**Background**

We build load-handling equipment to order for wheel plants. Their operators move alloy car rims between pallets, machines and conveyors, and lifting by hand injures backs. We need a hand-guided pneumatic gripper for wheel rims, hung from the chain of our electronic balancer. We expect to build 40 a year.

**Goals**

- Carry 30 kg, and at 6 bar hold twice that on a wet rim.
- Take rims of 16 to 20 inches. An 18 inch rim measures 495 mm over the flanges and 408 mm across the well, whose floor is 92 mm wide.
- Pick a rim upright and let the operator lay it on either face, staying at any angle with its centre of mass up to 35 mm off the turning axis.
- Serve rim centres from 0.4 to 1.2 m above the floor with the controls between 0.8 and 1.6 m.
- Keep 150 mm between the hand grips and the turning rim.
- Raise and lower by the hand's push on a grip, up to 200 N.

**Constraints**

- The balancer lifts 800 N on 5 x 15 mm chain and supplies 24 V DC and air at 6 bar. It needs signals for the hanging load and the hand's force. The tool must turn endlessly under the chain.
- Mass up to 35 kg; width up to 1,000 mm with the jaws open.
- Tilt between empty and fully loaded: up to 6 degrees.
- Each jaw moves at about 70 mm/s.
- A rim must not drop if air or power fails, or if a button is pressed while it hangs. EN 13155 applies.
- Handles withstand 200 N at their ends.
- Life: 800,000 picks, indoors, among aluminium dust. Painted rims must not be marked.
- Cost to make: about €9,000.

# The design

**What the rim asks of the grip**

1. **Grip in the well, on rollers.** A 30 kg rim weighs 294 N. Friction pads on the flanges (friction 0.3) would need 2 x 294 / 2 / 0.3 = 980 N a jaw to hold twice that. Rollers that sit in the well above and below the rim's middle carry it by shape. With axles 260 mm apart, the worst case is the 20 inch rim: 294 x 220 / 130 = 497 N a jaw, with no friction counted. So each jaw has four rollers, 52 mm across, turned from polyurethane so as not to mark paint. A pair spans 80.5 mm, inside the 92 mm well floor, so the rim cannot slide off along its axis.

2. **Two cylinders that float between the jaws.** Gripping is a pull. Bores of 40 and 25 mm give 633 + 247 = 880 N at 6 bar. The hubs hang 445 mm below the slides, so liner friction of 0.1 over about 150 mm of guide leaves 880 / (1 + 0.2 x 445 / 150) = 550 N. The large cylinder alone would leave about 400 N, too little. One cylinder on each side of the beam also partly cancels the other's yaw, and neither adds to the width.

3. **Square tubes in plastic liners, not profile rails.** Rails would waste less pull, but they need wipers against dust and machined seats. A 35 mm square tube on four flat acetal liners inside a 50 mm beam serves the cost aim. Shims behind the liners take up the tube's tolerance. The price is lost pull and monthly greasing.

4. **Centring.** Two module 1 racks on an 18-tooth pinion make the jaws move together, so the rim stays under the chain.

**Covering five rim sizes**

5. **Three pin positions and a 100 mm stroke a jaw.** One stroke for all sizes would lengthen cylinders and beam. Instead each arm's spigot pins into its slide in the middle, 28 mm further out (19 and 20 inch) or 22 mm further in (16 and 17 inch). Opened, the rollers clear the flange by 17 mm at 18 inch and by 10 mm at 17 inch, the tightest.

6. **Cranked arms.** The arm's top stands far enough out to pass the slide's end fitting by 3 mm at the inner pin position; the crank brings the hub back to the rim. Each arm is a welded S355 box, 44 mm deep at the top and 26 at the foot. The crank sits low, because the grip's moment grows with the height above the hub. With the lower knee 261 mm up, 550 N would give about 55 MPa nominal and an estimated 190 MPa at the seams, even with a 16 mm radius in the hollow knees. At that stress a weld of fatigue class 100 lasts only 2 million x (100 / 190)³ = 290,000 picks. The knee is therefore 81 mm up. There even the full 880 N, which the jaws approach when the liners run freely, gives 190 x (880 x 81) / (550 x 261) = 94 MPa, and the weld lasts 2 million x (100 / 94)³ = 2.4 million picks. The upper knee, in the deeper part of the box, sees slightly less. The price is 0.3 kg, and arms that stand up to 58 mm further out beside the rim's upper part.

**Turning the rim by hand**

7. **Friction hubs with a detent.** A gearbox or brake would add weight and another control. Instead, disc springs press a hard stainless disc on a brake lining with 285 N, the grip adds 550 N, and the detent's ball takes back about 85 N: 750 x 0.4 x 19.1 mm = 5.7 N m a hub. Two hubs hold 30 kg at 39 mm off axis. A ball plunger marks upright and both flat positions, and lugs stop the turn at 90 degrees each way.

**Where the operator stands and pushes**

8. **Two long dropped handlebars.** A short handle suits only one stack height. The legs are 678 mm long, and one carries button boxes 541 and 235 mm above the rim's centre. The bars reach 390 mm forward of the beam's middle and the legs lean out 11.5 degrees, which leaves about 200 mm between grip and turning rim. The tube is stainless, 26 x 2.5 mm: with the hand's middle 50 mm above the leg's end, 200 N x 615 mm / 991 mm³ = 124 MPa.

9. **A sleeve that feels the hand.** A 34 mm sleeve hangs round one leg on two 0.3 mm spring leaves and stands on a 200 N load cell. The leaves take steering forces and leave the force along the leg to the cell. Its ends clear the bar by 1 mm and touch only under overload.

**Hanging, turning and feeding**

10. **Swivel with air and signals through it.** Plain cables would limit the turns. A steel spindle hangs on the chain; the housing rests on a 30203 taper bearing, with a 6803 ball bearing above for the handles' moments. Air passes through the spindle between two O-rings, and a slip ring carries the signals. Tool and rim pull (31.5 + 30) x 9.81 = 603 N. Seven balance holes at 20 mm pitch set the trim.

11. **Holding without air or power.** Spring-applied rod locks, a non-return valve and a closed-centre valve hold the grip. The jaws move only while a button is held and the weight cell reports no load. A 0.7 mm orifice sets their speed.

**Making, at 40 a year**

No piece repays a mould or casting pattern, so almost all shapes come from stock and flat sheet.

- Sawn tube: beam, slides, posts, bridge, head shell, enclosure post.
- Laser-cut plate and sheet, some folded: arm cheeks and strips, rockers, brackets, valve box.
- Milled bar: spigots, hub bosses, manifold, and 21 clamp halves that share one section from 50 x 25 bar.
- Milled acetal: liners and rack guide.
- Turned: hub shafts and caps, rollers, swivel parts, chain couplings, sleeve ends.
- Mandrel-bent tube: handlebars.
- Nylon powder printing: weight cell covers, whose inside follows the cell.
- Bought: cylinders with rod locks, valves, bearings, load cells, slip ring, ball-lock pins, buttons and boxes. Slip ring, rod locks, swivel sockets and cable coupler are made to order.

**Cables and hoses**

- Coiled air hose and cable come down round the chain; the weight cell has its own screened cable.
- The lower button box's wires run inside the handlebar.
- Three hoses loop to the moving front cylinder, with slack for its travel.

**Assembly and service**

1. Weld and coat the frame and arms.
2. Slide in rack guide and liners, then the slides with their racks; centre them and close the pinion in from below.
3. Fit the rear cylinder, valve block and front cylinder.
4. Bolt on the posts; clamp on handlebars, bridge, head, boxes and sensing handle.
5. Build the swivel, bolt it to the hanger plate, and add chain and weight cell.
6. Lay the lines and close the covers.
7. Set the hub friction and pin in the arms.
8. Trim, calibrate and proof-load.

Arms come off by one pin each. The valve cover slides off backward after four screws.

**Check against the brief**

- Twice 30 kg at 6 bar: met by calculation for an upright rim, 2.2 times at 20 inch; tilted and flat, where the well's sloping sides push the jaws apart, to be worked out, then tested under proof load. At 5.5 bar, where the pressure switch closes, it is only about 2.0.
- 16 to 20 inch: met, 10 mm least clearance; odd wells to be tried.
- Any angle at 35 mm off axis: not shown yet; 39 mm by calculation, but only 37 at 5.5 bar, on an assumed lining friction of 0.4. That must be measured, and the hub caps screwed further in if it is lower.
- Controls at 0.8 to 1.6 m: met for the jaw buttons, with the upper box at 0.94 m for the lowest rim and the lower box at 1.44 m for the highest; missed for the emergency stop and mode button on the control head, which then stand at 1.95 m. Instead, a stop and a mode button must sit level with each button box, on the outer side of the leg: one pair is then at 0.94 m for the lowest rim, the other at 1.44 m for the highest. Their boxes, which must be deeper than the button boxes, their mounts and the wiring, with both stops in series in each safety channel, have to be worked out.
- 150 mm hand room: met, about 200 mm.
- Signals for the hanging load and for the hand's force to 200 N: to be tested.
- 800 N lift: met, 603 N. Chain: met, 5 x 15 mm, breaks at 31 kN. Air: met, 6 bar. 24 V: up to 455 mA; whether the balancer gives that is still to be asked. Endless turning: met, every line to the tool passes through the swivel.
- 35 kg: estimated at 31.5 kg with chain and cell; to be weighed.
- 1,000 mm width: met, 900 mm with arms pinned out and jaws open.
- 6 degrees of tilt: missed; estimated at 4.6 with an upright rim's face to the operator, but at about 6.5 once the rim lies flat, and so at about 6.5 + 1.9 = 8.4 with an upright rim's face away from the operator. The hanger plate's holes must sit higher above the beam; how much has to be worked out from the weighed tool for a rim that faces away, and it costs headroom.
- 70 mm/s: to be tested.
- No drop, EN 13155: to be tested for failing air and power. For a pressed button missed: an upward push of 118 N on a handle hides a 12 kg rim from the weight cell, so the interlock needs a second sign that the rim stands, still to be worked out.
- 200 N at the handle ends: met for push and pull, at the very end 200 x 664 / 991 = 134 MPa in the tube against a yield of 210. Sideways missed: 200 N x 664 mm = 133 N m, but a bar's six clamp screws at 5 N m hold only about 98 at a friction of 0.15; each bar must be pinned in its saddle, then tested.
- No marks on painted rims: to be tested.
- 800,000 picks among aluminium dust: met by calculation at the arms' knee seams, about 2.4 million; the arms' spigot welds, with 880 N x 445 mm = 392 N m against 71 at the knee, have to be worked out; the rest to be tested, with a weak spot in the valve box, which is open at the rear cylinder's notches and must get brush seals there.
- €9,000: not costed; quotes have to be asked before release. Liners in place of rails, stock sections and the shared clamp section serve it; the special slip ring works against it.

**What must change before release**

The model below still has the stop and mode button on the control head, the low hanger holes, an interlock that relies on the weight cell alone, handlebars held only by friction, and a valve box without brush seals. All five must be changed before its release.

design.py (build123d, millimetres) builds the pieces and their assembly, and ends with product, the parts list, where each made piece names the folder of its shop programs. Its other words: bodies: what moves as one, the first standing still; joins: how the copies of a body hold; joints: a tree, each at 0 in the pose drawn; after: joints that move first; holds_by: the pair that keeps a setting, or hand, or load; stops: copies that meet at the end of a range; couples: gears, screws, belts and cables; followers: pushed along until they touch; cables: drawn only; order: each copy with the way it comes from, and how far; show: about six seconds of the product at work; stands: false if it is held, hung or bolted down; mounted: what a wall, door or bench holds; comes_out: pulls right out; part_of: the larger machine; carries: the load of its use; yearly: how many are made in a year; spec: the ratings, loads, sizes and flows of such a product; turn: leaves its place by turning; drives: what moves each axis; tools: tool points with their payload; harnesses: wires and cables with their ends, holds and runs, cut to length. Part 1 of 4:

FILE: design.py
"""Hand-guided pneumatic gripper for alloy car rims, hung from the chain of an electronic balancer.

The tool's frame has its origin in the middle of the slides: x toward the operator, y along the beam, z up.
The swivel's frame has its origin on the hanger pin and z up the chain.
"""
import math
from typing import NamedTuple

from build123d import *


UP = (Align.CENTER, Align.CENTER, Align.MIN)
DOWN = (Align.CENTER, Align.CENTER, Align.MAX)
X, Y, Z = Vector(1, 0, 0), Vector(0, 1, 0), Vector(0, 0, 1)
BOTH = (-1, 1)
COARSE = {3: 0.5, 4: 0.7, 5: 0.8, 6: 1, 8: 1.25, 10: 1.5, 12: 1.75}
CLEAR = {3: 3.4, 4: 4.5, 5: 5.5, 6: 6.6, 8: 9}
G18, G18_PITCH = 9.73, 0.907  # G1/8 air port


def hole(at, along, d, depth, **more):
    """A drilled hole, with its depth to the drill's tip."""
    return {"at": list(at), "along": list(along), "d": d, "depth": depth, **more}


def tapped(at, along, size, length, pitch=None):
    """A tapped hole, drilled three pitches past its thread."""
    step = pitch or COARSE[size]
    core = round(size - step, 1)
    return hole(at, along, core, math.ceil(length + 3 * step + 0.3 * core), tap=size, tap_depth=length, pitch=step)


def stepped(start, steps, edge=0.5, inside=False):
    """The turned outline (r, z) of steps (diameter, up to z), with its outer corners chamfered."""
    way, points, low = -1 if inside else 1, [], start
    for k, (d, high) in enumerate(steps):
        before = k == 0 or way * (d - steps[k - 1][0]) > 2 * edge
        after = k == len(steps) - 1 or way * (d - steps[k + 1][0]) > 2 * edge
        points += [(d / 2 - way * edge, low), (d / 2, low + edge)] if before else [(d / 2, low)]
        points += [(d / 2, high - edge), (d / 2 - way * edge, high)] if after else [(d / 2, high)]
        low = high
    return points


def polar(radius, degrees, z=0):
    return Vector(radius * math.cos(math.radians(degrees)), radius * math.sin(math.radians(degrees)), z)


def corners(width, height):
    return [(u * width / 2, v * height / 2) for u in BOTH for v in BOTH]


# Rod end M10
ROD_END_D = 10  # bore in the ball (H7)
ROD_END_TH = 10  # thread
ROD_END_B = 14  # ball width
ROD_END_C = 10.5  # eye width
ROD_END_HEAD = 26  # eye diameter
ROD_END_BALL = 19.05  # ball diameter
ROD_END_H = 43  # ball's centre to the end of the shank
ROD_END_TL = 20  # thread length
ROD_END_NECK = 15  # shank diameter
ROD_END_AF = 17  # hexagon across flats
ROD_END_HEX = 6.5  # hexagon length

# Taper roller bearing 30203
TAPER_BORE = 17  # bore
TAPER_OD = 40  # outside diameter
TAPER_T = 13.25  # width in all, back to back
TAPER_B = 12  # width of the inner ring
TAPER_CW = 11  # width of the outer ring
TAPER_RI = 1  # inner ring: corner radius at the back, smallest
TAPER_RO = 1.0  # outer ring: corner radius at the back, smallest
TAPER_ROLLER = 5.4  # roller diameter, middle
TAPER_N = 14  # rollers
TAPER_ANGLE = 13.134  # outer raceway from the axis
TAPER_LEAN = 11.054  # roller axis from the shaft's axis
TAPER_APEX = -66.056  # height where the cones meet
TAPER_S = 74.325  # from there to the roller's middle

# Beam and hanger
BEAM, BEAM_WALL, BEAM_R, BEAM_LENGTH = 50, 3, 6, 400
RISER, RISER_WALL, RISER_R, RISER_LENGTH = 40, 3, 4, 160
HANGER_T, HANGER_FROM, HANGER_TO, HANGER_HEIGHT = 8, -45, 108, 36
HANGER_Z = BEAM / 2 + RISER
PIN_X, PIN_Z, PIN_HOLE, BALANCE_PITCH, BALANCE_HOLES = 90, 89, 8.2, 20, 7
HANG_ANGLE, HANG_BACK, HANG_FORWARD = 4.5, 6.9, 15.3  # lean of the chain, and its limits in the stem's slot
SADDLE_LEG, HANGER_SLEEVE, HANGER_SLEEVE_LENGTH = 4.5, 14, 14.5
HOSE_Z, HOSE_YS = 37, (26, 42, 58)  # gripping side, rod lock, opening side
COVER_W, COVER_L, COVER_H, COVER_SCREW_Y, COVER_SINK, COVER_SINK_D = 36, 110, 22, 42, 8.5, 10
PINION_WINDOW, NUT_POCKET, NUT_POCKET_DEPTH = 22, 14, 5.5

# Slides
SLIDE, SLIDE_WALL, SLIDE_R, SLIDE_FROM, SLIDE_EDGE = 35, 2.5, 5, 44, 1  # precision tube EN 10305-5, its seam scarfed
SHUT, OPEN = 30, 70  # travel of each jaw from where it touches an 18 inch rim; play and spring take up to 9 of it
LINER_FROM, LINER_TO, LINER_W, LINER_T, LINER_FACE = 12, 203, 34.8, 3.9, SLIDE / 2 + 0.1
LINER_LIP, LINER_H = 2.9, 5.9
LINER_PEG_AT, LINER_PEG, LINER_SHIM_T, SEAM_GROOVE = (24, 10), 8, 0.5, (6, 1.2)  # shims of 0 to 1 are chosen to suit each tube
GREASE_AT, GREASE_WAY, GREASE_GROOVE = (102, -8), (34, 190), (3, 0.8)
INDEX_Y, INDEX_D, INDEX_HOLE, INDEX_STEPS = 272, 10, 10.2, (-28, 0, 22)  # three holes: rims of 19 and 20, 18, and 16 and 17 inches
FITTING, FITTING_T, FITTING_EAR, FITTING_EAR_W = 45, 22, 43, 22
SLIDE_TO = INDEX_Y + FITTING_T / 2

# Synchroniser
MODULE, PINION_TEETH, BACKLASH, PINION_W, PINION_BORE, PINION_PIN = 1, 18, 0.1, 15, 10, 8
PITCH_R = MODULE * PINION_TEETH / 2
RACK_T, RACK_W, RACK_FROM, RACK_TO, RACK_GAPS = 6, 14, -81, 78, range(-24, 12)
RACK_BACK = PITCH_R - MODULE + RACK_T
RACK_SCREW_YS = (52, 62, 72)
SHIM_T = 1  # chosen to set the mesh
GUIDE_L, GUIDE_W, GUIDE_DEPTH, GUIDE_LEAD, GUIDE_OUT, GUIDE_EDGE = 2 * LINER_FROM - 0.4, 2 * RACK_BACK + 0.3, 36, 1, 42.8, 2.5
PINION_BUSH = 12
PINION_SEAT = -8
PINION_OUTSIDE = stepped(0, [(2 * (PITCH_R + MODULE), PINION_W)], 0.3)
PINION_INSIDE = stepped(0, [(PINION_BORE, PINION_W)], 0.3, inside=True)


class Ram(NamedTuple):
    """Sizes of an air cylinder, of its rod lock, and of the link on its rod."""
    bore: int
    barrel: int
    cap: int
    rod: int
    thread: int
    link: int
    block: int
    lock: int
    lock_top: int
    port_angles: tuple

    @property
    def pull(self):
        return round(AIR_BAR / 10 * math.pi / 4 * (self.bore ** 2 - self.rod ** 2))

    @property
    def ports(self):
        return [Pos(0, 0, at) * Rot(0, 0, angle) * Pos(self.cap / 2 + 0.5, 0, 0) * Rot(0, 90, 0) for at, angle in zip(PORT_ATS, self.port_angles)]

    @property
    def link_outside(self):
        return stepped(0, [(self.link, LINK_LENGTH), (ROD_END_TH, LINK_END)], 1)

    @property
    def link_hole(self):
        return tapped((0, 0, 0), Z, self.thread, ROD_THREAD + 3, ROD_PITCH)


# Cylinders, which float between the jaws and grip by pulling: lengths from the rear eye
FRONT_RAM = Ram(25, 27, 30, 10, 8, 16, 30, 24, 17, (55, 135))
MAIN_RAM = Ram(40, 42, 46, 16, 12, 18, 48, 30, 26, (90, 25))  # behind the beam
CYLINDER_X, STROKE, AIR_BAR = 52, 2 * (SHUT + OPEN), 6
CYLINDER_EYE_W, BARREL_FROM, BARREL_TO, PISTON_FROM, PISTON = 14, 12, 282, 30, 30
PORT_ATS = (273, 21)  # gripping port in the front cap, opening port in the rear cap
LOCK_AT, BLOCK_TO, NOSE, NOSE_TO, ROD_TO, ROD_THREAD, ROD_PITCH = 299, 322, 25, 385, 385, 16, 1.25
THIN_NUT = 5
LINK_LENGTH = 2 * INDEX_Y - ROD_TO - ROD_END_H - THIN_NUT - 5
LINK_END = LINK_LENGTH + 26
PULL = FRONT_RAM.pull + MAIN_RAM.pull
GRIP_FORCE = 550  # N a jaw: what the greased liners, with a friction of 0.1 under the arm's moment, leave of the pull

# Arms
ARM_W, ARM_WALL, ARM_BEND_R, ARM_TOP, ARM_FOOT, CRANK = 40, 2.5, 4, 20, -408, 42
ARM_OUT, ARM_IN, SHIN_OUT, SHIN_IN, KNEE_OUT, KNEE_IN = 352, 308, 294, 268, -300, -282  # the crank sits low, where the grip's moment is small
ARM_OUTER = [(ARM_OUT, ARM_TOP), (ARM_OUT, KNEE_OUT), (SHIN_OUT, KNEE_OUT - (ARM_OUT - SHIN_OUT) / math.tan(math.radians(CRANK))), (SHIN_OUT, ARM_FOOT)]
ARM_INNER = [(SHIN_IN, ARM_FOOT), (SHIN_IN, KNEE_IN - (ARM_IN - SHIN_IN) / math.tan(math.radians(CRANK))), (ARM_IN, KNEE_IN), (ARM_IN, ARM_TOP)]
OUTER_STRIP = [ARM_INNER[-1], *ARM_OUTER]
INNER_STRIP = [*ARM_INNER[:-1], (ARM_IN, ARM_TOP - ARM_WALL)]
CHEEK_T, INNER_WALL, INNER_BEND_R = 3, 3, 6
KNEE_R = 16  # in the two hollow knees, where it spreads the strips' force along the seams
SPIGOT, SPIGOT_EDGE, SPIGOT_FROM, TENON = 29.6, 2, 178, 16
SPIGOT_BORE, SPIGOT_BORE_DEPTH = 22, 56  # lightens the free end

# Hubs and rockers: lengths from the rocker disc's inner face
HUB_Z, ROCKER_IN, ROCKER_OUT, ROCKER_T, ROCKER_SWING = -445, 216, 247, 8, 90
DISC_D, DISC_T, FRICTION_T, FRICTION_BORE = 48, 8, 1.5, 30.4
LINING_D, LINING_T, LINING_GAP = 46, 1.5, 10.4
BOSS_FROM, BOSS_STEP, BOSS_CORNER = DISC_T + FRICTION_T + LINING_T, 2, 10
BOSS_T = SHIN_OUT - BOSS_STEP - ROCKER_OUT - BOSS_FROM
HUB_SHAFT, BUSH_OD, BUSH_FLANGE, BUSH_FLANGE_T, BUSH_LENGTH = 20, 23, 30, 1.5, 10
BOSS_BORE_LENGTH, BOSS_RECESS = 21, 31
THRUST_AT = BOSS_FROM + BOSS_BORE_LENGTH + BUSH_FLANGE_T
SPRINGS, SPRING_T, SPRING_FITTED, SPRING_FREE, SPRING_GUIDE = 4, 0.8, 1.65, 1.8, 14
HUB_SHAFT_END, HUB_CAP_AT = THRUST_AT + 0.8, THRUST_AT + 1 + SPRINGS * SPRING_FITTED
HUB_CAP_T, HUB_NECK, HUB_THREAD, HUB_CAP_TIP, HUB_CAP_NECK, HUB_SCREW_LENGTH = 4, 18, (10, 1), 23, HUB_SHAFT_END + 1, 30
HUB_CAP_TOP = HUB_CAP_AT + HUB_CAP_T
HUB_SHAFT_OUTSIDE = stepped(3, [(HUB_NECK, DISC_T), (HUB_SHAFT - 0.04, HUB_SHAFT_END)], 0.3)
HUB_CAP_OUTSIDE = stepped(HUB_CAP_TIP, [(HUB_THREAD[0], HUB_CAP_NECK), (SPRING_GUIDE, HUB_CAP_AT), (29.5, HUB_CAP_TOP)])
HUB_CAP_GROOVES = [(8.5, HUB_CAP_NECK - 1, 2)]
DETENT_R, DETENT_NOTCH, DETENT_ANGLES, DRIVE_PIN_ATS = 21, 4.5, (0, 90, 180), [polar(19.5, a) for a in (225, 315)]  # 2 N m a hub, upright and flat
PLUNGER_D, PLUNGER_PRESS, PLUNGER_L, PLUNGER_BALL, PLUNGER_STROKE, PLUNGER_PROUD = 10, 0.05, 19, 6, 2, 0.7
BALL_SINK = PLUNGER_BALL / 2 - math.sqrt(PLUNGER_BALL ** 2 - DETENT_NOTCH ** 2) / 2
STOP_R, STOP_ANGLE, STOP_HEAD = 30, 115, 10
ROLLER_D, ROLLER_W, ROLLER_EDGE, ROLLER_SEAT, ROLLER_RECESS, AXLE = 52, 36, 8, 29, 20, 10
ROLLER_CIRCLE, ROLLER_SPAN = 230, 260
ROLLER_Y = math.sqrt(ROLLER_CIRCLE ** 2 - (ROLLER_SPAN / 2) ** 2)
ROLLER_BUSH, ROLLER_BUSH_LENGTH, ROLLER_PLAY = 16, 16, 0.5
AXLE_END = ROCKER_T / 2 + ROLLER_SEAT + ROLLER_PLAY
AXLE_HALF = [(AXLE / 2 + 0.03, ROCKER_T / 2 + 1), (AXLE / 2 - 0.02, ROCKER_T / 2 + 2), *stepped(0, [(AXLE - 0.04, AXLE_END)])[2:]]  # press band, lead-in, journal
AXLE_OUTSIDE = [(r, -z) for r, z in AXLE_HALF[::-1]] + AXLE_HALF
ROLLER_INSIDE = stepped(0, [(AXLE + 1, ROLLER_SEAT - ROLLER_BUSH_LENGTH), (ROLLER_BUSH - 0.4, ROLLER_SEAT), (ROLLER_RECESS, ROLLER_W)], inside=True)

# Rim, 7.5J x 18
PAYLOAD, HAND_FORCE = 30, 200  # kg and N
RIM_R, RIM_FRONT, RIM_BACK, RIM_WELL, RIM_AWAY = 247.5, 97, -118, ROLLER_CIRCLE - ROLLER_D / 2, 300

# Posts, handlebars and clamps
TUBE, TUBE_WALL, POST_WALL, BAR_Y, BAR_Z = 26, 2.5, 3, 150, 245
PAD, PAD_T, FOOT_T, FOOT_PITCH = 54, 8, 5, 36
BAR_BACK, BAR_CORNER, BAR_BEND_R, LEG, LEAN = -58, 390, 55, 678, 11.5
BAR_SETBACK = BAR_BEND_R * math.tan(math.radians(90 - LEAN) / 2)
CLAMP_L, CLAMP_W, CLAMP_GAP, CLAMP_BACK, CLAMP_SEAT, CLAMP_PITCH, CLAMP_NOTCH = 24, 46, 3, 21, 11, 35, 11
CLAMP_EDGE, CAP_CENTRE_HOLE, SADDLE_STATIONS = 3, 4, (-21, 21)
POST_FROM = BEAM / 2 + PAD_T + FOOT_T
POST_LENGTH = BAR_Z - CLAMP_BACK - POST_FROM
BRIDGE_X, BRIDGE_LENGTH = 323, 2 * (BAR_Y - CLAMP_BACK)

# Button boxes: places along the near leg, down from the bar's corner
BOX_L, BOX_W, BOX_H, BOX_LID, BOX_WALL, BOX_R, BOX_SIDE = 140, 80, 50, 12, 2.5, 11, 55
BOX_ATS, BOX_BACK_R, BUTTON_PITCH, BUTTON_HOLE = (152, 464), 8, 38, 22.3
BRACKET_T, BRACKET_W, BRACKET_REACH, BOX_SCREWS = 4, BOX_W, 62, [(-18, 40), (18, 40)]
BOX_CLAMP, BOX_CLAMP_ANGLE = BOX_L / 2 + BRACKET_T + CLAMP_L / 2, 30
BOX_GLANDS = [Pos(-10, s * BOX_L / 2, -30) * Rot(-90 * s, 0, 0) for s in BOTH]
BOX_BRACKET = [(BOX_L / 2 + BRACKET_T, 4), (BOX_L / 2 + BRACKET_T, -BOX_H - BRACKET_T), (BOX_L / 2 - BRACKET_REACH, -BOX_H - BRACKET_T)]
BAR_PORT_ATS, BAR_PORT_ANGLE, BAR_PORT = (272, 344), 124, 10  # cable holes in the near leg

# Control head and enclosure
HEAD_L, HEAD_W, HEAD_H, HEAD_WALL, HEAD_R, HEAD_TIP, HEAD_AHEAD = 90, 120, 60, 2, 5, 10, 10
GASKET_T, GASKET_FITTED, PANEL_T, LID_T = 3, 2.5, 4, 2
HEAD_SCREWS = corners(HEAD_W - 13, HEAD_H - 12)
STOP_BUTTON_AT, MODE_BUTTON_AT = (-27, 2), (27, 0)
HEAD_SOCKET_AT, HEAD_GLAND_ATS = (12, 25), [(-15, -10), (-15, 10)]
SIGNAL_BOARD, SIGNAL_HOLES, BOARD_T, BOARD_LIFT = (92, 48), (82, 38), 1.6, 6
CASE_L, CASE_W, CASE_H, CASE_LID, CASE_R, CASE_Z = 130, 90, 55, 14, 6, 90
LOGIC_BOARD, LOGIC_HOLES, LOGIC_AT, LOGIC_LIFT = (64, 60), (54, 50), (0, -18), 8.5
CASE_SCREWS, CASE_SOCKET_H, CASE_BACK_R, CASE_VENT = [(0, 24), (0, 48)], 22, 4, Pos(23, CASE_L / 2, -24) * Rot(-90, 0, 0)
CASE_GLAND, CASE_SOCKET, CASE_PORT = Pos(-26, 42, -CASE_H) * Rot(180, 0, 0), Pos(-8, CASE_L / 2, -30) * Rot(-90, 0, 0), Pos(-CASE_W / 2, 36, -24) * Rot(0, -90, 0)
STUB_D, STUB_W, STUB_WALL, STUB_R, STUB_LENGTH = 40, 30, 4, 6, 120
STUB_X, STUB_Z, _ = Vector(BRIDGE_X, BAR_Z) + polar(CLAMP_BACK, HEAD_TIP - 90)
COUPLER_Y, COUPLER_H, COUPLER_NOSE, COUPLER_SCREW_Y = -95, 16, 12, 7
COUPLER_OUTLETS = [Pos(-9, -4, -COUPLER_H / 2) * Rot(0, -90, 0), Pos(0, -4, -COUPLER_H) * Rot(180, 0, 0)]

# Sensing handle: heights along the far leg, from the bar's corner
SENSOR_D, SENSOR_TAIL, SENSOR_TAIL_W, SENSOR_H, SENSOR_FLOOR, SENSOR_Z, SENSOR_LID_T = 56, 62, 36, 36, 5, -114, 2
SENSOR_ROOM, SENSOR_BAY, SENSOR_BAY_W, SENSOR_LEAD_Z, SENSOR_LUG, SENSOR_LUG_W = 48, 40, 24, 14, 36, 22
GRIP_BRACKET_T, GRIP_SCREWS, LID_SCREWS = 5, [(-54, -8), (-54, 8)], [(30, -5), (30, 5)]
SENSOR_TOP = SENSOR_Z + SENSOR_H + SENSOR_LID_T
GRIP_FOOT = -520
GRIP_CELL_X, GRIP_CELL_H, YOKE_T, YOKE_NOSE, YOKE_STOP_GAP = -30, 19, 3, 14, 0.3
SLEEVE, SLEEVE_WALL, SLEEVE_LENGTH, SLEEVE_SEAT, SLEEVE_SEAT_DEPTH = 34, 2, 378, 31, 19
SLEEVE_TOP = SENSOR_Z + SENSOR_FLOOR + GRIP_CELL_H
SLEEVE_BORE = SLEEVE - 2 * SLEEVE_WALL
SLEEVE_INSIDE = stepped(-SLEEVE_LENGTH, [(SLEEVE_SEAT, SLEEVE_SEAT_DEPTH - SLEEVE_LENGTH), (SLEEVE_BORE, -SLEEVE_SEAT_DEPTH), (SLEEVE_SEAT, 0)], inside=True)
SLEEVE_FLANGE, SLEEVE_FLANGE_T, SLEEVE_SPIGOT, COLLAR_H, SLEEVE_PLAY = 44, 5, 18, 12, 1  # the sleeve's ends touch the bar only under overload
SLEEVE_BUSH_OUTSIDE = stepped(-SLEEVE_SPIGOT, [(SLEEVE_SEAT - 0.06, 0), (SLEEVE_FLANGE, SLEEVE_FLANGE_T)])  # bonded with retaining compound
SLEEVE_COLLAR_OUTSIDE = [*SLEEVE_BUSH_OUTSIDE[:3], (SLEEVE / 2, 0), *stepped(COLLAR_H - SLEEVE_FLANGE_T, [(SLEEVE_FLANGE, COLLAR_H)])[1:]]
SLEEVE_BUSH_INSIDE, SLEEVE_COLLAR_INSIDE = (stepped(-SLEEVE_SPIGOT, [(TUBE + 2 * SLEEVE_PLAY, top)], 0.4, inside=True) for top in (SLEEVE_FLANGE_T, COLLAR_H))
# Two leaves carry the sleeve: stiff against steering and twist, they leave 98 % of the force along it to the cell
LEAF_T, LEAF_W, LEAF_FROM, LEAF_TO, LEAF_SPACER = 0.3, 23, -49, -11, 8
LEAF_ROOT, LEAF_TIP = ([(x, s * 8) for s in BOTH] for x in (-45, -16))
LEDGE_Z, SLEEVE_FOOT = SENSOR_FLOOR + GRIP_CELL_H + YOKE_T + SLEEVE_FLANGE_T, SLEEVE_TOP - SLEEVE_LENGTH - COLLAR_H
EYE_T, EYE_X, EYE_W, EYE_SCREWS, EYE_MOUNT, BEAM_X = 2, -45, 32, [(-8, -22), (8, -22)], [(-54, -7), (-42, -7)], -30
EYE_BRACKET = [(-13, 0), (8, 0), (8, -34)]
REFLECTOR_W, REFLECTOR_T = 30, 4
REFLECTOR_H = SLEEVE_FOOT + LEAF_SPACER + REFLECTOR_T - GRIP_FOOT - GRIP_BRACKET_T
REFLECTOR_BRACKET = [(-48, 0), (-72, 0), (-72, REFLECTOR_H), (-22, REFLECTOR_H)]

# Valve box
VALVE_BOX_D, VALVE_BOX_W, VALVE_BOX_TOP, VALVE_BOX_BOTTOM, SHEET, LIP = 150, 136, 46, -62, 1.5, 18
TRAY_FRONT, TRAY_BACK, TRAY_FOOT = -BEAM / 2, -BEAM / 2 - VALVE_BOX_D, VALVE_BOX_BOTTOM + SHEET
TRAY_W = VALVE_BOX_W - 2 * SHEET - 1
VALVE_TRAY = [(TRAY_BACK + LIP, TRAY_FOOT), (TRAY_BACK, TRAY_FOOT), (TRAY_BACK, VALVE_BOX_TOP), (TRAY_FRONT, VALVE_BOX_TOP), (TRAY_FRONT, TRAY_FOOT), (TRAY_FRONT - LIP, TRAY_FOOT)]
VALVE_COVER = [(VALVE_BOX_W / 2, VALVE_BOX_TOP), (VALVE_BOX_W / 2, VALVE_BOX_BOTTOM), (-VALVE_BOX_W / 2, VALVE_BOX_BOTTOM), (-VALVE_BOX_W / 2, VALVE_BOX_TOP)]
VALVE_BOX_X = (TRAY_FRONT + TRAY_BACK) / 2
LIP_NUTS = corners(VALVE_BOX_D - 22, 90)
VALVE_GLAND_AT = (-76, 54)
COVER_NOTCHES = [(-1, 55, -28, 28), (1, 90, -47, 28)]  # side, depth, bottom and top of the ways for the main cylinder
MANIFOLD_D, MANIFOLD_L, MANIFOLD_H, MANIFOLD_X, MANIFOLD_Y, PORT_PITCH, SWITCH_X = 64, 90, 28, -117, 15, 16, 20
OUTLET_Z, SUPPLY_Z, INLET_AT, CHECK_VALVE_Z = -10, -22, (16, 34), -7
LOCK_VALVE_X, LOCK_VALVE_PORTS, LOCK_VALVE_SCREWS, LOCK_VALVE_H = -19.5, (3.5, -3.5), [(0, -9), (0, 9)], 14
# The jaw sensor sees the main cylinder's lock block from 16 before to 24 past the 18 inch place, but not at the stroke's ends
JAW_SENSOR, JAW_SENSOR_L, JAW_SENSOR_GAP, JAW_SENSOR_Z, JAW_SENSOR_SCREWS = 8, 40, 1.5, -23.5, (14, 34)
JAW_SENSOR_X = -CYLINDER_X - MAIN_RAM.block / 2 - JAW_SENSOR_GAP - MANIFOLD_X
ORIFICE = 0.7  # feeds the valve, so that the jaws move at 70 mm/s and the pressure rises only once they stand
MANIFOLD_SCREWS, VALVE_SCREWS = [(16, -32), (-16, 24)], [(-6.5, -24), (6.5, 24)]

# Swivel: heights over the hanger pin
SWIVEL_D, SWIVEL_FROM, SWIVEL_TO, SWIVEL_FLAT, SWIVEL_PORT_Z = 98, 32, 82, 46, 56
STEM_D, STEM_END, STEM_SLOT, STEM_SLOT_TOP, STEM_FLANGE, STEM_FLANGE_T, STEM_SCREW_R = 40, -11, 8.6, 14.5, 68, 6, 27
STEM_FLATS, STEM_FLAT_TOP, STEM_SCREW_ANGLES, RING_SCREW_ANGLES = 36, 10, (60, 150, 240, 330), (45, 135, 225, 315)
SWIVEL_SEAT = SWIVEL_FROM + STEM_FLANGE_T
STEM_SLOT_Y = (HANGER_T - STEM_SLOT) / 2  # the hanger plate lies against the far ear
SPINDLE, SPINDLE_NECK, TAPER_Z, RADIAL_Z, RADIAL_H, END_PLAY = TAPER_BORE - 0.02, 20, 37, 66, 5, 0.2  # g6 in bearings 30203 and 6803
CUP_Z, CHAMBER_Z, CHAMBER_D, WELL_R = TAPER_Z + TAPER_T, RADIAL_Z + RADIAL_H, 75, 29  # room for the slip ring and its leads
RADIAL_OD, CUP_PRESS, RADIAL_PRESS = 26, 0.04, 0.014  # seats R7 and M7, as the outer rings turn with the aluminium housing
SEAL_ZS, SEAL_BORE, SEAL_ROOT, SEAL_GROOVE = (53.5, 62.5), 17.2, 19.5, 2  # grooves for O-rings 17 x 1.5
GALLERY_Z, GALLERY_D, GALLERY_W, GALLERY_RAMP = 58, 15, 2, 1.8  # a waist on the spindle, ramped for the O-rings to pass
AIR_ANGLE, RING_SCREW_R, RING_FLANGE_T, CAP_FROM, CAP_TO = 215, 41, 6, 92, 104
RING_TOP, RING_DRIVE_PIN, RING_SOCKET = CAP_FROM - 0.5, polar(23, 90), polar(22.5, 180, 100)
SPINDLE_THREAD, SPINDLE_END, SPINDLE_PIN_Z, JOURNAL_Z, PLUG_Z, AIR_IN_Z, CHAIN_Z = (16, 1.5), 23, 27.5, 39, 31, 112, 134
CLEVIS_D, CLEVIS_END, CLEVIS_SLOT, CLEVIS_DEPTH, CLEVIS_FLATS, CLEVIS_FLAT_LENGTH = 26, 6.5, 6, 15, 21, 34
AIR_IN = Pos(0, -CLEVIS_FLATS / 2, AIR_IN_Z) * Rot(90, 0, 140)
SWIVEL_OUTSIDE = stepped(SWIVEL_FROM, [(SWIVEL_D, SWIVEL_TO)], 1.5)
SWIVEL_INSIDE = stepped(SWIVEL_FROM, [(STEM_FLANGE, SWIVEL_SEAT), (TAPER_OD - CUP_PRESS, CUP_Z), (32, CUP_Z + 0.75), (SEAL_BORE, RADIAL_Z - 0.5), (22, RADIAL_Z),
                                      (RADIAL_OD - RADIAL_PRESS, CHAMBER_Z), (CHAMBER_D, SWIVEL_TO)], 0.3, inside=True)
STEM_OUTSIDE = stepped(STEM_END, [(STEM_D, SWIVEL_FROM), (STEM_FLANGE - 0.1, SWIVEL_SEAT)], 1)
STEM_POCKET, STEM_POCKET_Z = 34, 21
SPINDLE_OUTSIDE = [*stepped(SPINDLE_END, [(SPINDLE_THREAD[0], JOURNAL_Z)], 1)[:2], (SPINDLE_THREAD[0] / 2, JOURNAL_Z), (SPINDLE / 2, JOURNAL_Z + 2),  # lead-in for the O-rings
                   *stepped(JOURNAL_Z, [(SPINDLE, CHAMBER_Z + END_PLAY), (SPINDLE_NECK, CAP_TO), (CLEVIS_D, CHAIN_Z + CLEVIS_END)])[2:]]
SPINDLE_WAIST = [(r / 2, GALLERY_Z + s * (GALLERY_W / 2 + ramp)) for r, s, ramp in ((SPINDLE, -1, GALLERY_RAMP), (GALLERY_D, -1, 0), (GALLERY_D, 1, 0), (SPINDLE, 1, GALLERY_RAMP))]
SPINDLE_GROOVES = [(13.8, JOURNAL_Z - 1.5, 3)]
HANGER_SLEEVE_OUTSIDE = stepped(0, [(HANGER_SLEEVE - 0.1, HANGER_SLEEVE_LENGTH)], 0.3)
CAP_OUTSIDE = stepped(CAP_FROM, [(66, CAP_TO)], 2)
CAP_INSIDE = stepped(CAP_FROM, [(SPINDLE_NECK + 0.1, CAP_TO)], inside=True)
SOCKET_SCREWS, SOCKET_NOSE = [(-10, -9), (-10, 9)], Pos(18, 0, 16) * Rot(0, 90, 0)

# Chain, weight cell and coiled line
CHAIN_WIRE, CHAIN_PITCH, CHAIN_W, CHAIN_LINKS, HOIST_LINKS, CHAIN_BOLT = 5, 15, 17, 11, 3, 6  # EN 818-7 load chain
COUPLING_Z = CHAIN_Z + CHAIN_LINKS * CHAIN_PITCH - CHAIN_BOLT
COUPLING_TOP, STUD_D, STUD_BODY, STUD_THREAD = 34, 16, 37, 14
STUD_NECK, STUD_NUT, STUD_FLATS, STUD_FLAT_LENGTH, STUD_PIN_Z = 9, 6, 13, 15, -8
STUD_END = STUD_BODY + STUD_NECK + STUD_THREAD
COUPLING_OUTSIDE = stepped(-CLEVIS_END, [(CLEVIS_D, COUPLING_TOP)], 1)
STUD_OUTSIDE = stepped(-STUD_THREAD, [(12, 0), (STUD_D, STUD_BODY), (12, STUD_END)], 1)
STUD_GROOVES = [(9.4, -1.5, 3), (9.4, STUD_BODY + 1.5, 3)]
LINK_GROOVES = [(7.7, LINK_LENGTH + 1.5, 3)]
CELL_W, CELL_T, CELL_H, CELL_SOCKET_X, CELL_PLUG_LENGTH = 58, 19, 64, 22, 32  # S-beam weight cell
CELL_Z = COUPLING_Z + COUPLING_TOP + STUD_BODY + STUD_NECK + CELL_H / 2
SHELL_W, SHELL_H, SHELL_T, SHELL_TIP, SHELL_SHOULDER, SHELL_SLOT = 68, 110, 23, 32, 30, 7
SHELL_SCREW_X, SHELL_SCREW_Z, SHELL_SCREW_SEAT = 13, 42, 16
SHELL_SEAT, SHELL_GAP = 12, 0.8  # the cover sits on the cell's upper end alone, so that no load passes round the cell
COIL_R, COIL_START, COIL_LEAD_IN, COIL_TURN_ZS = 50, 212, (-44, 3, 159), (170, 200, 235, 277, 324, 372, 422, 472, 522, 572)
LIFT, HEADROOM = 2300, 250  # the balancer's travel, and what is left of it upward

# Sizes of bought units
PORT_ELBOW, SMALL_ELBOW, LONG_ELBOW, SHORT_ELBOW = (10, 18, 20), (9.5, 16, 14.5), (18, 21, 24), (10, 21, 16)  # tube height, reach, top
FITTING_REACH, SWITCH_LENGTH, VALVE_H, VALVE_COIL_Y, CLIP_REACH, CLIP_HEIGHT = 16, 20, 24, 41, 15, 3.7
LID_SINK, BUTTON_DEPTH, STOP_DEPTH, SOCKET_DEPTH, SOCKET_SEAT = 3, 24, 44, 11, 14.5
PLUG_TURN, PLUG_ARM, PLUG_LENGTH, RING_BODY, EYE_BODY, GRIP_CELL_T = 13.5, 30, 36, 74, 10, 6.4
CABLE, LEAD, GLAND_LENGTH, SMALL_GLAND_LENGTH = 5.2, 3, 19, 14

# Holes that are drilled in a jig
LINER_WALLS = [Rot(0, 0, end) * Rot(0, wall, 0) * Pos(0, 0, LINER_FACE) * Rot(0, 0, 90) for end in (180, 0) for wall in (0, 90, 180, 270)]
PEG_PLACES, NIPPLE_PLACES = ([wall * Pos(*at, BEAM / 2 - LINER_FACE) for wall in walls] for at, walls in ((LINER_PEG_AT, LINER_WALLS), (GREASE_AT, LINER_WALLS[::2])))
BEAM_HOLES = [hole((0, 0, -BEAM / 2), Z, PINION_WINDOW, 12), *[hole((0, s * COVER_SCREW_Y, -BEAM / 2), Z, CLEAR[5], 7) for s in BOTH],
              *[hole(place.position, -place.z_axis.direction, LINER_PEG + 0.2, 8) for place in PEG_PLACES],
              *[tapped(place.position, -place.z_axis.direction, 6, 5) for place in NIPPLE_PLACES]]
GREASE_HOLE = hole((*GREASE_AT, LINER_T), -Z, CLEAR[6], LINER_T + 3)
HOSE_CLIP_AT = Vector(RISER / 2, -22, 42)
RISER_HOLES = [*[hole((s * RISER / 2, y, HOSE_Z), -s * X, 8, 8) for s in BOTH for y in HOSE_YS], tapped(HOSE_CLIP_AT, -X, 3, 5)]
PAD_HOLES = [tapped((*p, PAD_T), -Z, 6, PAD_T + 2) for p in corners(FOOT_PITCH, FOOT_PITCH)]
SLIDE_HOLES = [hole((0, INDEX_Y, SLIDE / 2), -Z, INDEX_HOLE, SLIDE + 6), *[hole((SLIDE / 2, y, 0), -X, CLEAR[3], 7, countersink=6.7) for y in RACK_SCREW_YS]]
FITTING_HOLES = [hole((0, FITTING / 2, 0), -Y, INDEX_HOLE, FITTING + 6), *[tapped((s * FITTING_EAR, 0, 0), -s * X, 8, 15) for s in BOTH]]
RACK_HOLES = [tapped((RACK_BACK, y, 0), -X, 3, RACK_T + 2) for y in RACK_SCREW_YS]
SPIGOT_HOLES = [hole((0, INDEX_Y + step, SPIGOT / 2), -Z, INDEX_HOLE, SPIGOT + 6, countersink=11.5) for step in INDEX_STEPS]
SPIGOT_END_HOLE = hole((0, SPIGOT_FROM, 0), Y, SPIGOT_BORE, SPIGOT_BORE_DEPTH)
STOP_HOLE = tapped(polar(STOP_R, STOP_ANGLE), -Z, 6, 12)
PLUNGER_HOLE = hole((0, DETENT_R, 0), -Z, PLUNGER_D - 0.2, PLUNGER_L - PLUNGER_PROUD + 3.6, ream=PLUNGER_D)
PLUNGER_SCREW_AT = Vector(-(PLUNGER_D + PLUNGER_PRESS) / 2 - 16, DETENT_R, -14)  # M5 x 16, whose point locks the plunger
PLUNGER_SCREW_HOLE = tapped((-ARM_W / 2, DETENT_R, PLUNGER_SCREW_AT.Z), X, 5, 18)
DRIVE_PIN_HOLES = [hole(at, Z, 3, DISC_T + 3) for at in DRIVE_PIN_ATS]
SPANNER_HOLES = [hole((s * 10, 0, HUB_CAP_TOP), -Z, 3, 3.4) for s in BOTH]
AXLE_SEATS = [hole((ROLLER_Y, s * ROLLER_SPAN / 2, ROCKER_T), -Z, AXLE - 0.2, ROCKER_T + 6, ream=AXLE) for s in BOTH]
BOX_BRACKET_HOLES = [tapped((y, x, -BOX_H), -Z, 4, BRACKET_T + 2) for x, y in BOX_SCREWS]
STUB_HOLES = [tapped((STUB_D / 2, x, CASE_Z + y - STUB_Z), -X, 4, STUB_WALL + 2) for x, y in CASE_SCREWS]
BRIDGE_HOLES = [tapped((0, -TUBE / 2, -COUPLER_Y - COUPLER_SCREW_Y), Y, 3, POST_WALL + 2)]
HEAD_HOLES = [hole((*HEAD_SOCKET_AT, HEAD_H / 2), -Z, 12.2, 8), *[hole((x, HEAD_W / 2, z), -Y, 8.2, 6) for x, z in HEAD_GLAND_ATS]]
SENSOR_TOP_HOLES = [*[tapped((*p, SENSOR_H), -Z, 4, 11) for p in GRIP_SCREWS], *[tapped((*p, SENSOR_H), -Z, 3, 8) for p in LID_SCREWS]]
YOKE_STOP_AT = Vector(SENSOR_LUG, 0, SENSOR_FLOOR + GRIP_CELL_H - YOKE_STOP_GAP - 2)
SENSOR_JIG_HOLES = [hole((GRIP_CELL_X, 0, 0), Z, CLEAR[3], 8, countersink=6.8), *[tapped((*p, 0), Z, 3, 7) for p in EYE_MOUNT],
                    tapped((-SENSOR_TAIL, 0, SENSOR_LEAD_Z), X, 8, 19), *[tapped((*p, LEDGE_Z), -Z, 3, 7) for p in LEAF_ROOT], tapped(YOKE_STOP_AT, -X, 4, 14)]
EYE_HOLES = [hole((EYE_BRACKET[1][0], y, z), -X, CLEAR[3], EYE_T + 2) for y, z in EYE_SCREWS] + [hole((y, EYE_X - x, 0), -Z, CLEAR[3], EYE_T + 2) for x, y in EYE_MOUNT]
STANDOFF_HOLES = [hole((*p, 0), Z, 4.2, PANEL_T + 3) for p in corners(*SIGNAL_HOLES)]  # for M3 clinch standoffs
REFLECTOR_HOLES = [*[hole((*p, 0), Z, CLEAR[4], REFLECTOR_T + 3) for p in GRIP_SCREWS], *[tapped((*p, REFLECTOR_H), -Z, 3, REFLECTOR_T + 2) for p in LEAF_ROOT]]
LEAF_SPACER_HOLES = [hole((*p, 0), Z, CLEAR[3], LEAF_SPACER + 3) for p in LEAF_ROOT]
SLEEVE_BUSH_HOLES, SLEEVE_COLLAR_HOLES = ([{**tapped((*p, top), -Z, 3, 6.2), "depth": 8.5} for p in LEAF_TIP] for top in (SLEEVE_FLANGE_T, COLLAR_H))
SWIVEL_HOLES = [*[tapped(polar(STEM_SCREW_R, a, SWIVEL_SEAT), Z, 5, 12) for a in STEM_SCREW_ANGLES],
                *[tapped(polar(RING_SCREW_R, a, SWIVEL_TO), -Z, 3, 8) for a in RING_SCREW_ANGLES],
                *[hole((0, s * WELL_R, CHAMBER_Z), -Z, 16, 23) for s in BOTH],
                *[hole((0, s * SWIVEL_FLAT, SWIVEL_PORT_Z), -s * Y, 16, 20) for s in BOTH],
                *[tapped((x, s * SWIVEL_FLAT, SWIVEL_PORT_Z + z), -s * Y, 4, 7) for s in BOTH for x, z in SOCKET_SCREWS]]
AIR_FLAT = SWIVEL_D / 2 - 1
SWIVEL_FLATS = [(90, SWIVEL_FLAT), (270, SWIVEL_FLAT), (AIR_ANGLE, AIR_FLAT)]
SWIVEL_AIR_HOLES = [tapped(polar(AIR_FLAT, AIR_ANGLE, GALLERY_Z), -polar(1, AIR_ANGLE), G18, 8, G18_PITCH),
                    hole(polar(AIR_FLAT, AIR_ANGLE, GALLERY_Z), -polar(1, AIR_ANGLE), 4.2, 41)]
STEM_HOLES = [hole((0, -STEM_FLATS / 2, 0), Y, PIN_HOLE, STEM_D), hole((0, -STEM_FLATS / 2, 0), Y, HANGER_SLEEVE, STEM_D / 2),
              *[hole(polar(STEM_SCREW_R, a, SWIVEL_FROM), Z, CLEAR[5], 9, countersink=11.3) for a in STEM_SCREW_ANGLES]]
SPINDLE_BORE = {**tapped((0, 0, SPINDLE_END), Z, 10, PLUG_Z + 11 - SPINDLE_END, 1), "depth": AIR_IN_Z - SPINDLE_END + 1.5}
PLUG_WAY = hole((0, 0, SPINDLE_END), Z, 10.5, PLUG_Z - SPINDLE_END + 3)  # the taper plug seats flush with this bore's floor
SPINDLE_HOLES = [PLUG_WAY, SPINDLE_BORE, hole((0, -CLEVIS_FLATS / 2, CHAIN_Z), Y, 6.1, 25), tapped((0, -CLEVIS_FLATS / 2, AIR_IN_Z), Y, 5, 5.5),
                 hole((-9, 0, GALLERY_Z), X, 3, 20), hole((-8, 0, SPINDLE_PIN_Z), X, 3, 19)]
CAP_HOLES = [hole((RING_SOCKET.X, 0, CAP_TO), -Z, 16, 19), tapped((33, 0, (CAP_FROM + CAP_TO) / 2), -X, 5, 25), hole(RING_DRIVE_PIN + Z * CAP_FROM, Z, 4.2, 8)]
TOMMY_HOLE = hole((0, -MAIN_RAM.link / 2, 45), Y, 5, 22)
COUPLING_HOLES = [hole((0, -CLEVIS_FLATS / 2, 0), Y, 6.1, 25), hole((-CLEVIS_D / 2, 0, COUPLING_TOP + STUD_PIN_Z), X, 3, CLEVIS_D + 3)]
STUD_PIN_HOLE = hole((-6, 0, STUD_PIN_Z), X, 3, 15)  # drilled with the stud screwed home in its coupling
MANIFOLD_HOLES = [*[hole((0, k * PORT_PITCH, -MANIFOLD_H), Z, 3, MANIFOLD_H + OUTLET_Z + 2) for k in (-2, -1, 1, 2)],
                  *[{**tapped((MANIFOLD_D / 2, k * PORT_PITCH, OUTLET_Z), -X, 5, 6), "depth": MANIFOLD_D / 2 + 3} for k in (-1, 0, 1)],
                  *[{**tapped((-MANIFOLD_D / 2, k * PORT_PITCH, OUTLET_Z), X, 5, 6), "depth": MANIFOLD_D / 2 + 3} for k in range(-2, 3)],
                  {**tapped((SWITCH_X, -PORT_PITCH, -MANIFOLD_H), Z, 5, 6), "depth": MANIFOLD_H + OUTLET_Z + 1},
                  {**tapped((*INLET_AT, 0), -Z, G18, 16, G18_PITCH), "depth": 2 - SUPPLY_Z},
                  {**tapped((INLET_AT[0], MANIFOLD_L / 2, SUPPLY_Z), -Y, 6, 7), "depth": MANIFOLD_L / 2 + 2},
                  {**tapped((MANIFOLD_D / 2, 0, SUPPLY_Z), -X, 6, 7), "depth": MANIFOLD_D / 2 - LOCK_VALVE_X - 1},
                  hole((0, 0, -MANIFOLD_H), Z, ORIFICE, 4.5),
                  *[hole((LOCK_VALVE_X + x, 0, -MANIFOLD_H), Z, 2, MANIFOLD_H + z) for x, z in zip(LOCK_VALVE_PORTS, (SUPPLY_Z, OUTLET_Z))],
                  *[tapped((*p, 0), -Z, 4, 10) for p in MANIFOLD_SCREWS], *[tapped((*p, -MANIFOLD_H), Z, 3, 8) for p in VALVE_SCREWS],
                  *[tapped((LOCK_VALVE_X, y, -MANIFOLD_H), Z, 3, 8) for _, y in LOCK_VALVE_SCREWS],
                  *[tapped((JAW_SENSOR_X - x, -MANIFOLD_L / 2, JAW_SENSOR_Z), Y, 3, 8) for x in JAW_SENSOR_SCREWS]]

# Holes on the lathe's axis
HUB_SHAFT_HOLE = {**tapped((0, 0, HUB_SHAFT_END), -Z, HUB_THREAD[0], 14, HUB_THREAD[1]), "depth": 20.5}
HUB_CAP_HOLES = [hole((0, 0, HUB_CAP_TOP), -Z, CLEAR[5], 12), tapped((0, 0, HUB_CAP_TIP), Z, 5, 13)]
HUB_SCREW_TOP = HUB_SHAFT_END - HUB_SHAFT_HOLE["depth"] + 1.15 + HUB_SCREW_LENGTH  # its point bears in the hole's cone and locks the cap's thread
HANGER_SLEEVE_HOLE = hole((0, 0, HANGER_SLEEVE_LENGTH), -Z, PIN_HOLE, HANGER_SLEEVE_LENGTH + 7)
AXLE_HOLES = [tapped((0, 0, s * AXLE_END), -s * Z, 6, 13) for s in BOTH]
COUPLING_HOLE = {**tapped((0, 0, COUPLING_TOP), -Z, 12, 17), "depth": 23}
PINION_PIN_HOLE = tapped((0, 0, PINION_SEAT), -Z, 6, 13)

# Frames
PIN_HEIGHT = (PIN_Z - HUB_Z + RIM_R) * math.cos(math.radians(HANG_ANGLE)) + (PIN_X - RIM_BACK - 2) * math.sin(math.radians(HANG_ANGLE))
HANG = Pos(0, 0, PIN_HEIGHT)
TOOL = HANG * Rot(0, -HANG_ANGLE, 0) * Pos(-PIN_X, 0, -PIN_Z)
LEG_ON_BAR = Pos(BAR_CORNER, 0, 0) * Rot(0, -LEAN, 0)
BAR_PORTS = [LEG_ON_BAR * Rot(0, 0, BAR_PORT_ANGLE) * Pos(TUBE / 2, 0, -at) * Rot(0, 90, 0) for at in BAR_PORT_ATS]
BAR_HOLES = [hole(port.position, -port.z_axis.direction, BAR_PORT, 8) for port in BAR_PORTS]


# ---------------------------------------------------------------- Features

def drill(holes):
    """Cuts holes, with their drill points, threads and countersinks, out of the piece that is being built."""
    for h in holes:
        r, tip = h.get("ream", h["d"]) / 2, h["depth"]
        side = [(r, tip - 0.6 * r), (r, h["tap_depth"]), (h["tap"] / 2, h["tap_depth"])] if "tap" in h else [(r, tip - 0.6 * r)]
        mouth = side[-1][0]
        if "countersink" in h:
            side += [(mouth, h["countersink"] / 2 - mouth), (h["countersink"] / 2, 0)]
        else:
            side += [(mouth, 0)]
        with BuildPart(mode=Mode.PRIVATE) as cutter:
            with BuildSketch(Plane.XZ):
                Polygon((0, 0), *side[::-1], (0, tip), align=None)
            revolve(axis=Axis.Z)
        add(cutter.part.moved(Plane(h["at"], z_dir=h["along"]).location), mode=Mode.SUBTRACT)


def half_section(outside, inside=None, grooves=()):
    """Half the section of a turned piece about Z; grooves are (root diameter, middle, width)."""
    inside = inside or [(0, outside[0][1]), (0, outside[-1][1])]
    with BuildSketch(Plane.XZ, mode=Mode.PRIVATE) as section:
        Polygon(*outside, *inside[::-1], align=None)
        for root, z, width in grooves:
            with Locations((root / 2, z)):
                Rectangle(10, width, align=(Align.MIN, Align.CENTER), mode=Mode.SUBTRACT)
    return section.sketch


def turned(outside, inside=None, grooves=(), holes=()):
    with BuildPart() as piece:
        revolve(half_section(outside, inside, grooves), Axis.Z)
        drill(holes)
    return piece.part


def box_section(plane, width, height, wall, radius):
    with BuildSketch(plane, mode=Mode.PRIVATE) as section:
        RectangleRounded(width, height, radius)
        RectangleRounded(width - 2 * wall, height - 2 * wall, radius - wall, mode=Mode.SUBTRACT)
    return section.sketch


def ring(outside, bore, length, start=0):
    with BuildPart() as piece:
        with BuildSketch(Plane.XY.offset(start)):
            Circle(outside / 2)
            Circle(bore / 2, mode=Mode.SUBTRACT)
        extrude(amount=length)
    return piece.part


def folded_section(path, thickness, radius, left_radius=None):
    """The section (x, z) of a folded sheet that lies to the right of a path, with bends of that inside radius; those to the left may have their own."""
    points = [Vector(*p) for p in path]
    rights = [(b - a).normalized().cross(Z) for a, b in zip(points, points[1:])]
    mitres = [rights[0], *[(a + b) / (1 + a.dot(b)) for a, b in zip(rights, rights[1:])], rights[-1]]
    backs = [p + m * thickness for p, m in zip(points, mitres)]
    with BuildSketch(Plane.XZ, mode=Mode.PRIVATE) as section:
        Polygon(*backs, *points[::-1], align=None)
        for k in range(1, len(points) - 1):
            left = rights[k - 1].cross(rights[k]).Z > 0
            inner, outer, r = (points[k], backs[k], left_radius or radius) if left else (backs[k], points[k], radius)
            fillet(section.vertices().sort_by_distance(inner)[0], r)
            fillet(section.vertices().sort_by_distance(outer)[0], r + thickness)
    return section.sketch


def clevis(bolt_z, way):
    """Cuts the slot for a chain link, and the flats for its bolt, in the end that points that way."""
    end = bolt_z + way * CLEVIS_END
    with Locations((0, 0, end)):
        Box(2 * CLEVIS_D, CLEVIS_SLOT, 2 * CLEVIS_DEPTH, mode=Mode.SUBTRACT)
    with Locations(*[(0, s * (CLEVIS_FLATS / 2 + 5), end) for s in BOTH]):
        Box(2 * CLEVIS_D, 10, 2 * CLEVIS_FLAT_LENGTH, mode=Mode.SUBTRACT)


# ---------------------------------------------------------------- Beam

def make_beam():
    with BuildPart() as beam:
        extrude(box_section(Plane.XZ, BEAM, BEAM, BEAM_WALL, BEAM_R), BEAM_LENGTH / 2, both=True)
        drill(BEAM_HOLES)
    return beam.part


def make_hanger_tube():
    with BuildPart() as tube:
        extrude(box_section(Plane.XZ.shift_origin((0, 0, (BEAM + RISER) / 2)), RISER, RISER, RISER_WALL, RISER_R), RISER_LENGTH / 2, both=True)
        drill(RISER_HOLES)
    return tube.part


def make_hanger_plate():
    with BuildPart() as plate:
        with BuildSketch() as outline:
            with Locations((HANGER_FROM, HANGER_Z)):
                Rectangle(HANGER_TO - HANGER_FROM, HANGER_HEIGHT, align=Align.MIN)
            fillet(outline.vertices().group_by(Axis.Y)[-1], 8)
            with Locations((0, HANGER_Z)):  # two legs, welded down the hanger tube's walls
                Rectangle(RISER + 2 * SADDLE_LEG, RISER - RISER_R, align=(Align.CENTER, Align.MAX))
                RectangleRounded(RISER + 0.1, RISER, RISER_R - 1, align=(Align.CENTER, Align.MAX), mode=Mode.SUBTRACT)
            with Locations(*[(PIN_X - k * BALANCE_PITCH, PIN_Z) for k in range(BALANCE_HOLES)]):
                Circle(PIN_HOLE / 2, mode=Mode.SUBTRACT)
        extrude(amount=HANGER_T)
    return plate.part


def make_post_pad():
    with BuildPart() as pad:
        with BuildSketch():
            RectangleRounded(PAD, PAD, 4)
            Circle(TUBE / 2, mode=Mode.SUBTRACT)  # plug weld
        extrude(amount=PAD_T)
        drill(PAD_HOLES)
    return pad.part

def make_liner():
    """One of the four pads round a slide, which runs along X on z = 0; its peg stands in the beam's wall, and the four lips frame the mouth."""
    lip, wing = LINER_TO - LINER_LIP, LINER_FACE + LINER_H
    with BuildPart() as liner:
        with BuildSketch() as outline:
            Polygon((LINER_FROM, -LINER_W / 2), (LINER_TO, -LINER_W / 2), (LINER_TO, wing), (lip, wing), (lip, LINER_W / 2), (LINER_FROM, LINER_W / 2), align=None)
            fillet(outline.vertices().sort_by_distance((lip, LINER_W / 2))[0], 1.6)
        extrude(amount=LINER_T)
        with BuildSketch():
            with Locations((lip, -LINER_W / 2)):
                Rectangle(LINER_LIP, wing + LINER_W / 2, align=Align.MIN)
            with Locations(LINER_PEG_AT):
                Circle(LINER_PEG / 2)
        extrude(amount=LINER_H)
        with BuildSketch(Plane.XY.offset(LINER_T)):
            SlotOverall(2 * lip - 0.4, SEAM_GROOVE[0])  # clears the tube's seam
        extrude(amount=-SEAM_GROOVE[1], mode=Mode.SUBTRACT)
        with BuildSketch():
            with Locations((sum(GREASE_WAY) / 2, GREASE_AT[1])):
                SlotCenterToCenter(GREASE_WAY[1] - GREASE_WAY[0], GREASE_GROOVE[0])
        extrude(amount=GREASE_GROOVE[1], mode=Mode.SUBTRACT)
        drill([GREASE_HOLE])
    return liner.part


def make_liner_shim():
    with BuildPart() as shim:
        with BuildSketch():
            with Locations(((LINER_FROM + BEAM_LENGTH / 2) / 2, 0)):
                RectangleRounded(BEAM_LENGTH / 2 - LINER_FROM - 1, LINER_W - 1, 2)
            with Locations(LINER_PEG_AT, GREASE_AT):
                Circle(LINER_PEG / 2 + 0.1, mode=Mode.SUBTRACT)
        extrude(amount=LINER_SHIM_T)
    return shim.part


def make_slide():
    with BuildPart() as slide:
        extrude(box_section(Plane.XZ.offset(-SLIDE_TO), SLIDE, SLIDE, SLIDE_WALL, SLIDE_R), SLIDE_TO - SLIDE_FROM)
        chamfer(slide.faces().sort_by(Axis.Y)[0].outer_wire().edges(), SLIDE_EDGE)
        drill(SLIDE_HOLES)
    return slide.part


def make_end_fitting():
    """Collar on a slide's mouth: it takes the index pin, and its ears the cylinders' eyes."""
    with BuildPart() as fitting:
        with BuildSketch() as outline:
            Rectangle(FITTING, FITTING)
            Rectangle(2 * FITTING_EAR, FITTING_EAR_W)
            fillet(outline.vertices().filter_by(lambda v: abs(v.Y) > FITTING_EAR_W), 5)
            fillet(outline.vertices().filter_by(lambda v: abs(v.Y) < FITTING_EAR_W / 2 + 1 and abs(v.X) < FITTING_EAR - 1), 5)
            RectangleRounded(SLIDE + 0.3, SLIDE + 0.3, SLIDE_R + 0.3, mode=Mode.SUBTRACT)
        extrude(amount=FITTING_T / 2, both=True)
        drill(FITTING_HOLES)
    return fitting.part


def make_rack():
    """Its bevelled tip leads it into the other slide."""
    pitch, flank = math.pi * MODULE, math.tan(math.radians(20))
    half = pitch / 4 + BACKLASH / 2
    with BuildPart() as rack:
        with BuildSketch():
            Polygon((RACK_BACK - RACK_T, RACK_FROM), (RACK_BACK, RACK_FROM + RACK_T), (RACK_BACK, RACK_TO), (RACK_BACK - RACK_T, RACK_TO), align=None)
            with Locations(*[(PITCH_R, k * pitch) for k in RACK_GAPS]):
                Polygon((-MODULE, -half - MODULE * flank), (1.25 * MODULE, -half + 1.25 * MODULE * flank),
                        (1.25 * MODULE, half - 1.25 * MODULE * flank), (-MODULE, half + MODULE * flank), align=None, mode=Mode.SUBTRACT)
        extrude(amount=RACK_W / 2, both=True)
        drill(RACK_HOLES)
    return rack.part


def make_rack_shim():
    """Lifts the rack off its slide's wall, so that it runs clear inside the other slide."""
    with BuildPart() as shim:
        with BuildSketch():
            with Locations((0, RACK_SCREW_YS[1])):
                RectangleRounded(RACK_W, 32, 1)
            with Locations(*[(0, y) for y in RACK_SCREW_YS]):
                Circle(CLEAR[3] / 2, mode=Mode.SUBTRACT)
        extrude(amount=SHIM_T)
    return shim.part


def make_rack_guide():
    """Straddles the pinion and holds both racks in mesh: a channel along X, open toward +Z."""
    with BuildPart() as guide:
        Box(GUIDE_L, GUIDE_OUT, GUIDE_OUT, align=DOWN)
        chamfer(guide.edges().filter_by(Axis.X), GUIDE_EDGE)
        with BuildSketch():
            flare = [(GUIDE_L / 2 - GUIDE_LEAD, GUIDE_W / 2), (GUIDE_L / 2 + GUIDE_LEAD, GUIDE_W / 2 + 2 * GUIDE_LEAD)]
            mouth = [(x, -y) for x, y in flare] + flare[::-1]
            Polygon(*mouth, *[(-x, -y) for x, y in mouth], align=None)
        extrude(amount=-GUIDE_DEPTH, mode=Mode.SUBTRACT)
    return guide.part


def make_pinion():
    base, root, tip = PITCH_R * math.cos(math.radians(20)), PITCH_R - 1.25 * MODULE, PITCH_R + 1.25 * MODULE
    involute = lambda r: math.degrees(math.sqrt((r / base) ** 2 - 1) - math.acos(base / r))
    half = lambda r: 90 / PINION_TEETH - math.degrees(BACKLASH / 2 / PITCH_R) + involute(PITCH_R) - involute(r)
    radii, step = [base + (tip - base) * (k / 5) ** 2 for k in range(6)], 360 / PINION_TEETH
    with BuildPart() as pinion:
        revolve(half_section(PINION_OUTSIDE, PINION_INSIDE), Axis.Z)
        with BuildSketch(mode=Mode.PRIVATE) as gap:
            with BuildLine():
                first = Spline(*[polar(r, half(r)) for r in radii])
                second = Spline(*[polar(r, step - half(r)) for r in radii])
                Line(first @ 1, second @ 1)
                Polyline(first @ 0, polar(root, half(base)), polar(root, step - half(base)), second @ 0)
            make_face()
        with BuildSketch():
            with PolarLocations(0, PINION_TEETH):
                add(gap.sketch)
        extrude(amount=PINION_W, dir=Z, mode=Mode.SUBTRACT)
    return pinion.part


def make_lower_cover():
    """Shuts the window under the beam and carries the pinion on its pilot."""
    with BuildPart() as cover:
        with BuildSketch(Plane.XY.offset(-BEAM / 2)):
            RectangleRounded(COVER_W, COVER_L, 6)
        extrude(amount=-COVER_H)
        with Locations((0, 0, -BEAM / 2)):
            Cylinder(PINION_WINDOW / 2 - 0.05, BEAM / 2 + PINION_SEAT, align=UP)
        chamfer(cover.edges().group_by(Axis.Z)[-1] + cover.edges().group_by(Axis.Z)[0], 1)
        with Locations(*[Pos(0, s * COVER_SCREW_Y, -BEAM / 2 - COVER_H) * Rot(180, 0, 0) for s in BOTH]):
            CounterBoreHole(CLEAR[5] / 2, COVER_SINK_D / 2, COVER_SINK)
        with Locations(*[(0, s * COVER_SCREW_Y, -BEAM / 2) for s in BOTH]):
            Cylinder(NUT_POCKET / 2, NUT_POCKET_DEPTH, align=DOWN, mode=Mode.SUBTRACT)
        drill([PINION_PIN_HOLE])
    return cover.part


def rod_link(ram):
    return turned(ram.link_outside, grooves=LINK_GROOVES, holes=[ram.link_hole, TOMMY_HOLE])


def make_rod_link():
    return rod_link(FRONT_RAM)


def make_main_rod_link():
    return rod_link(MAIN_RAM)
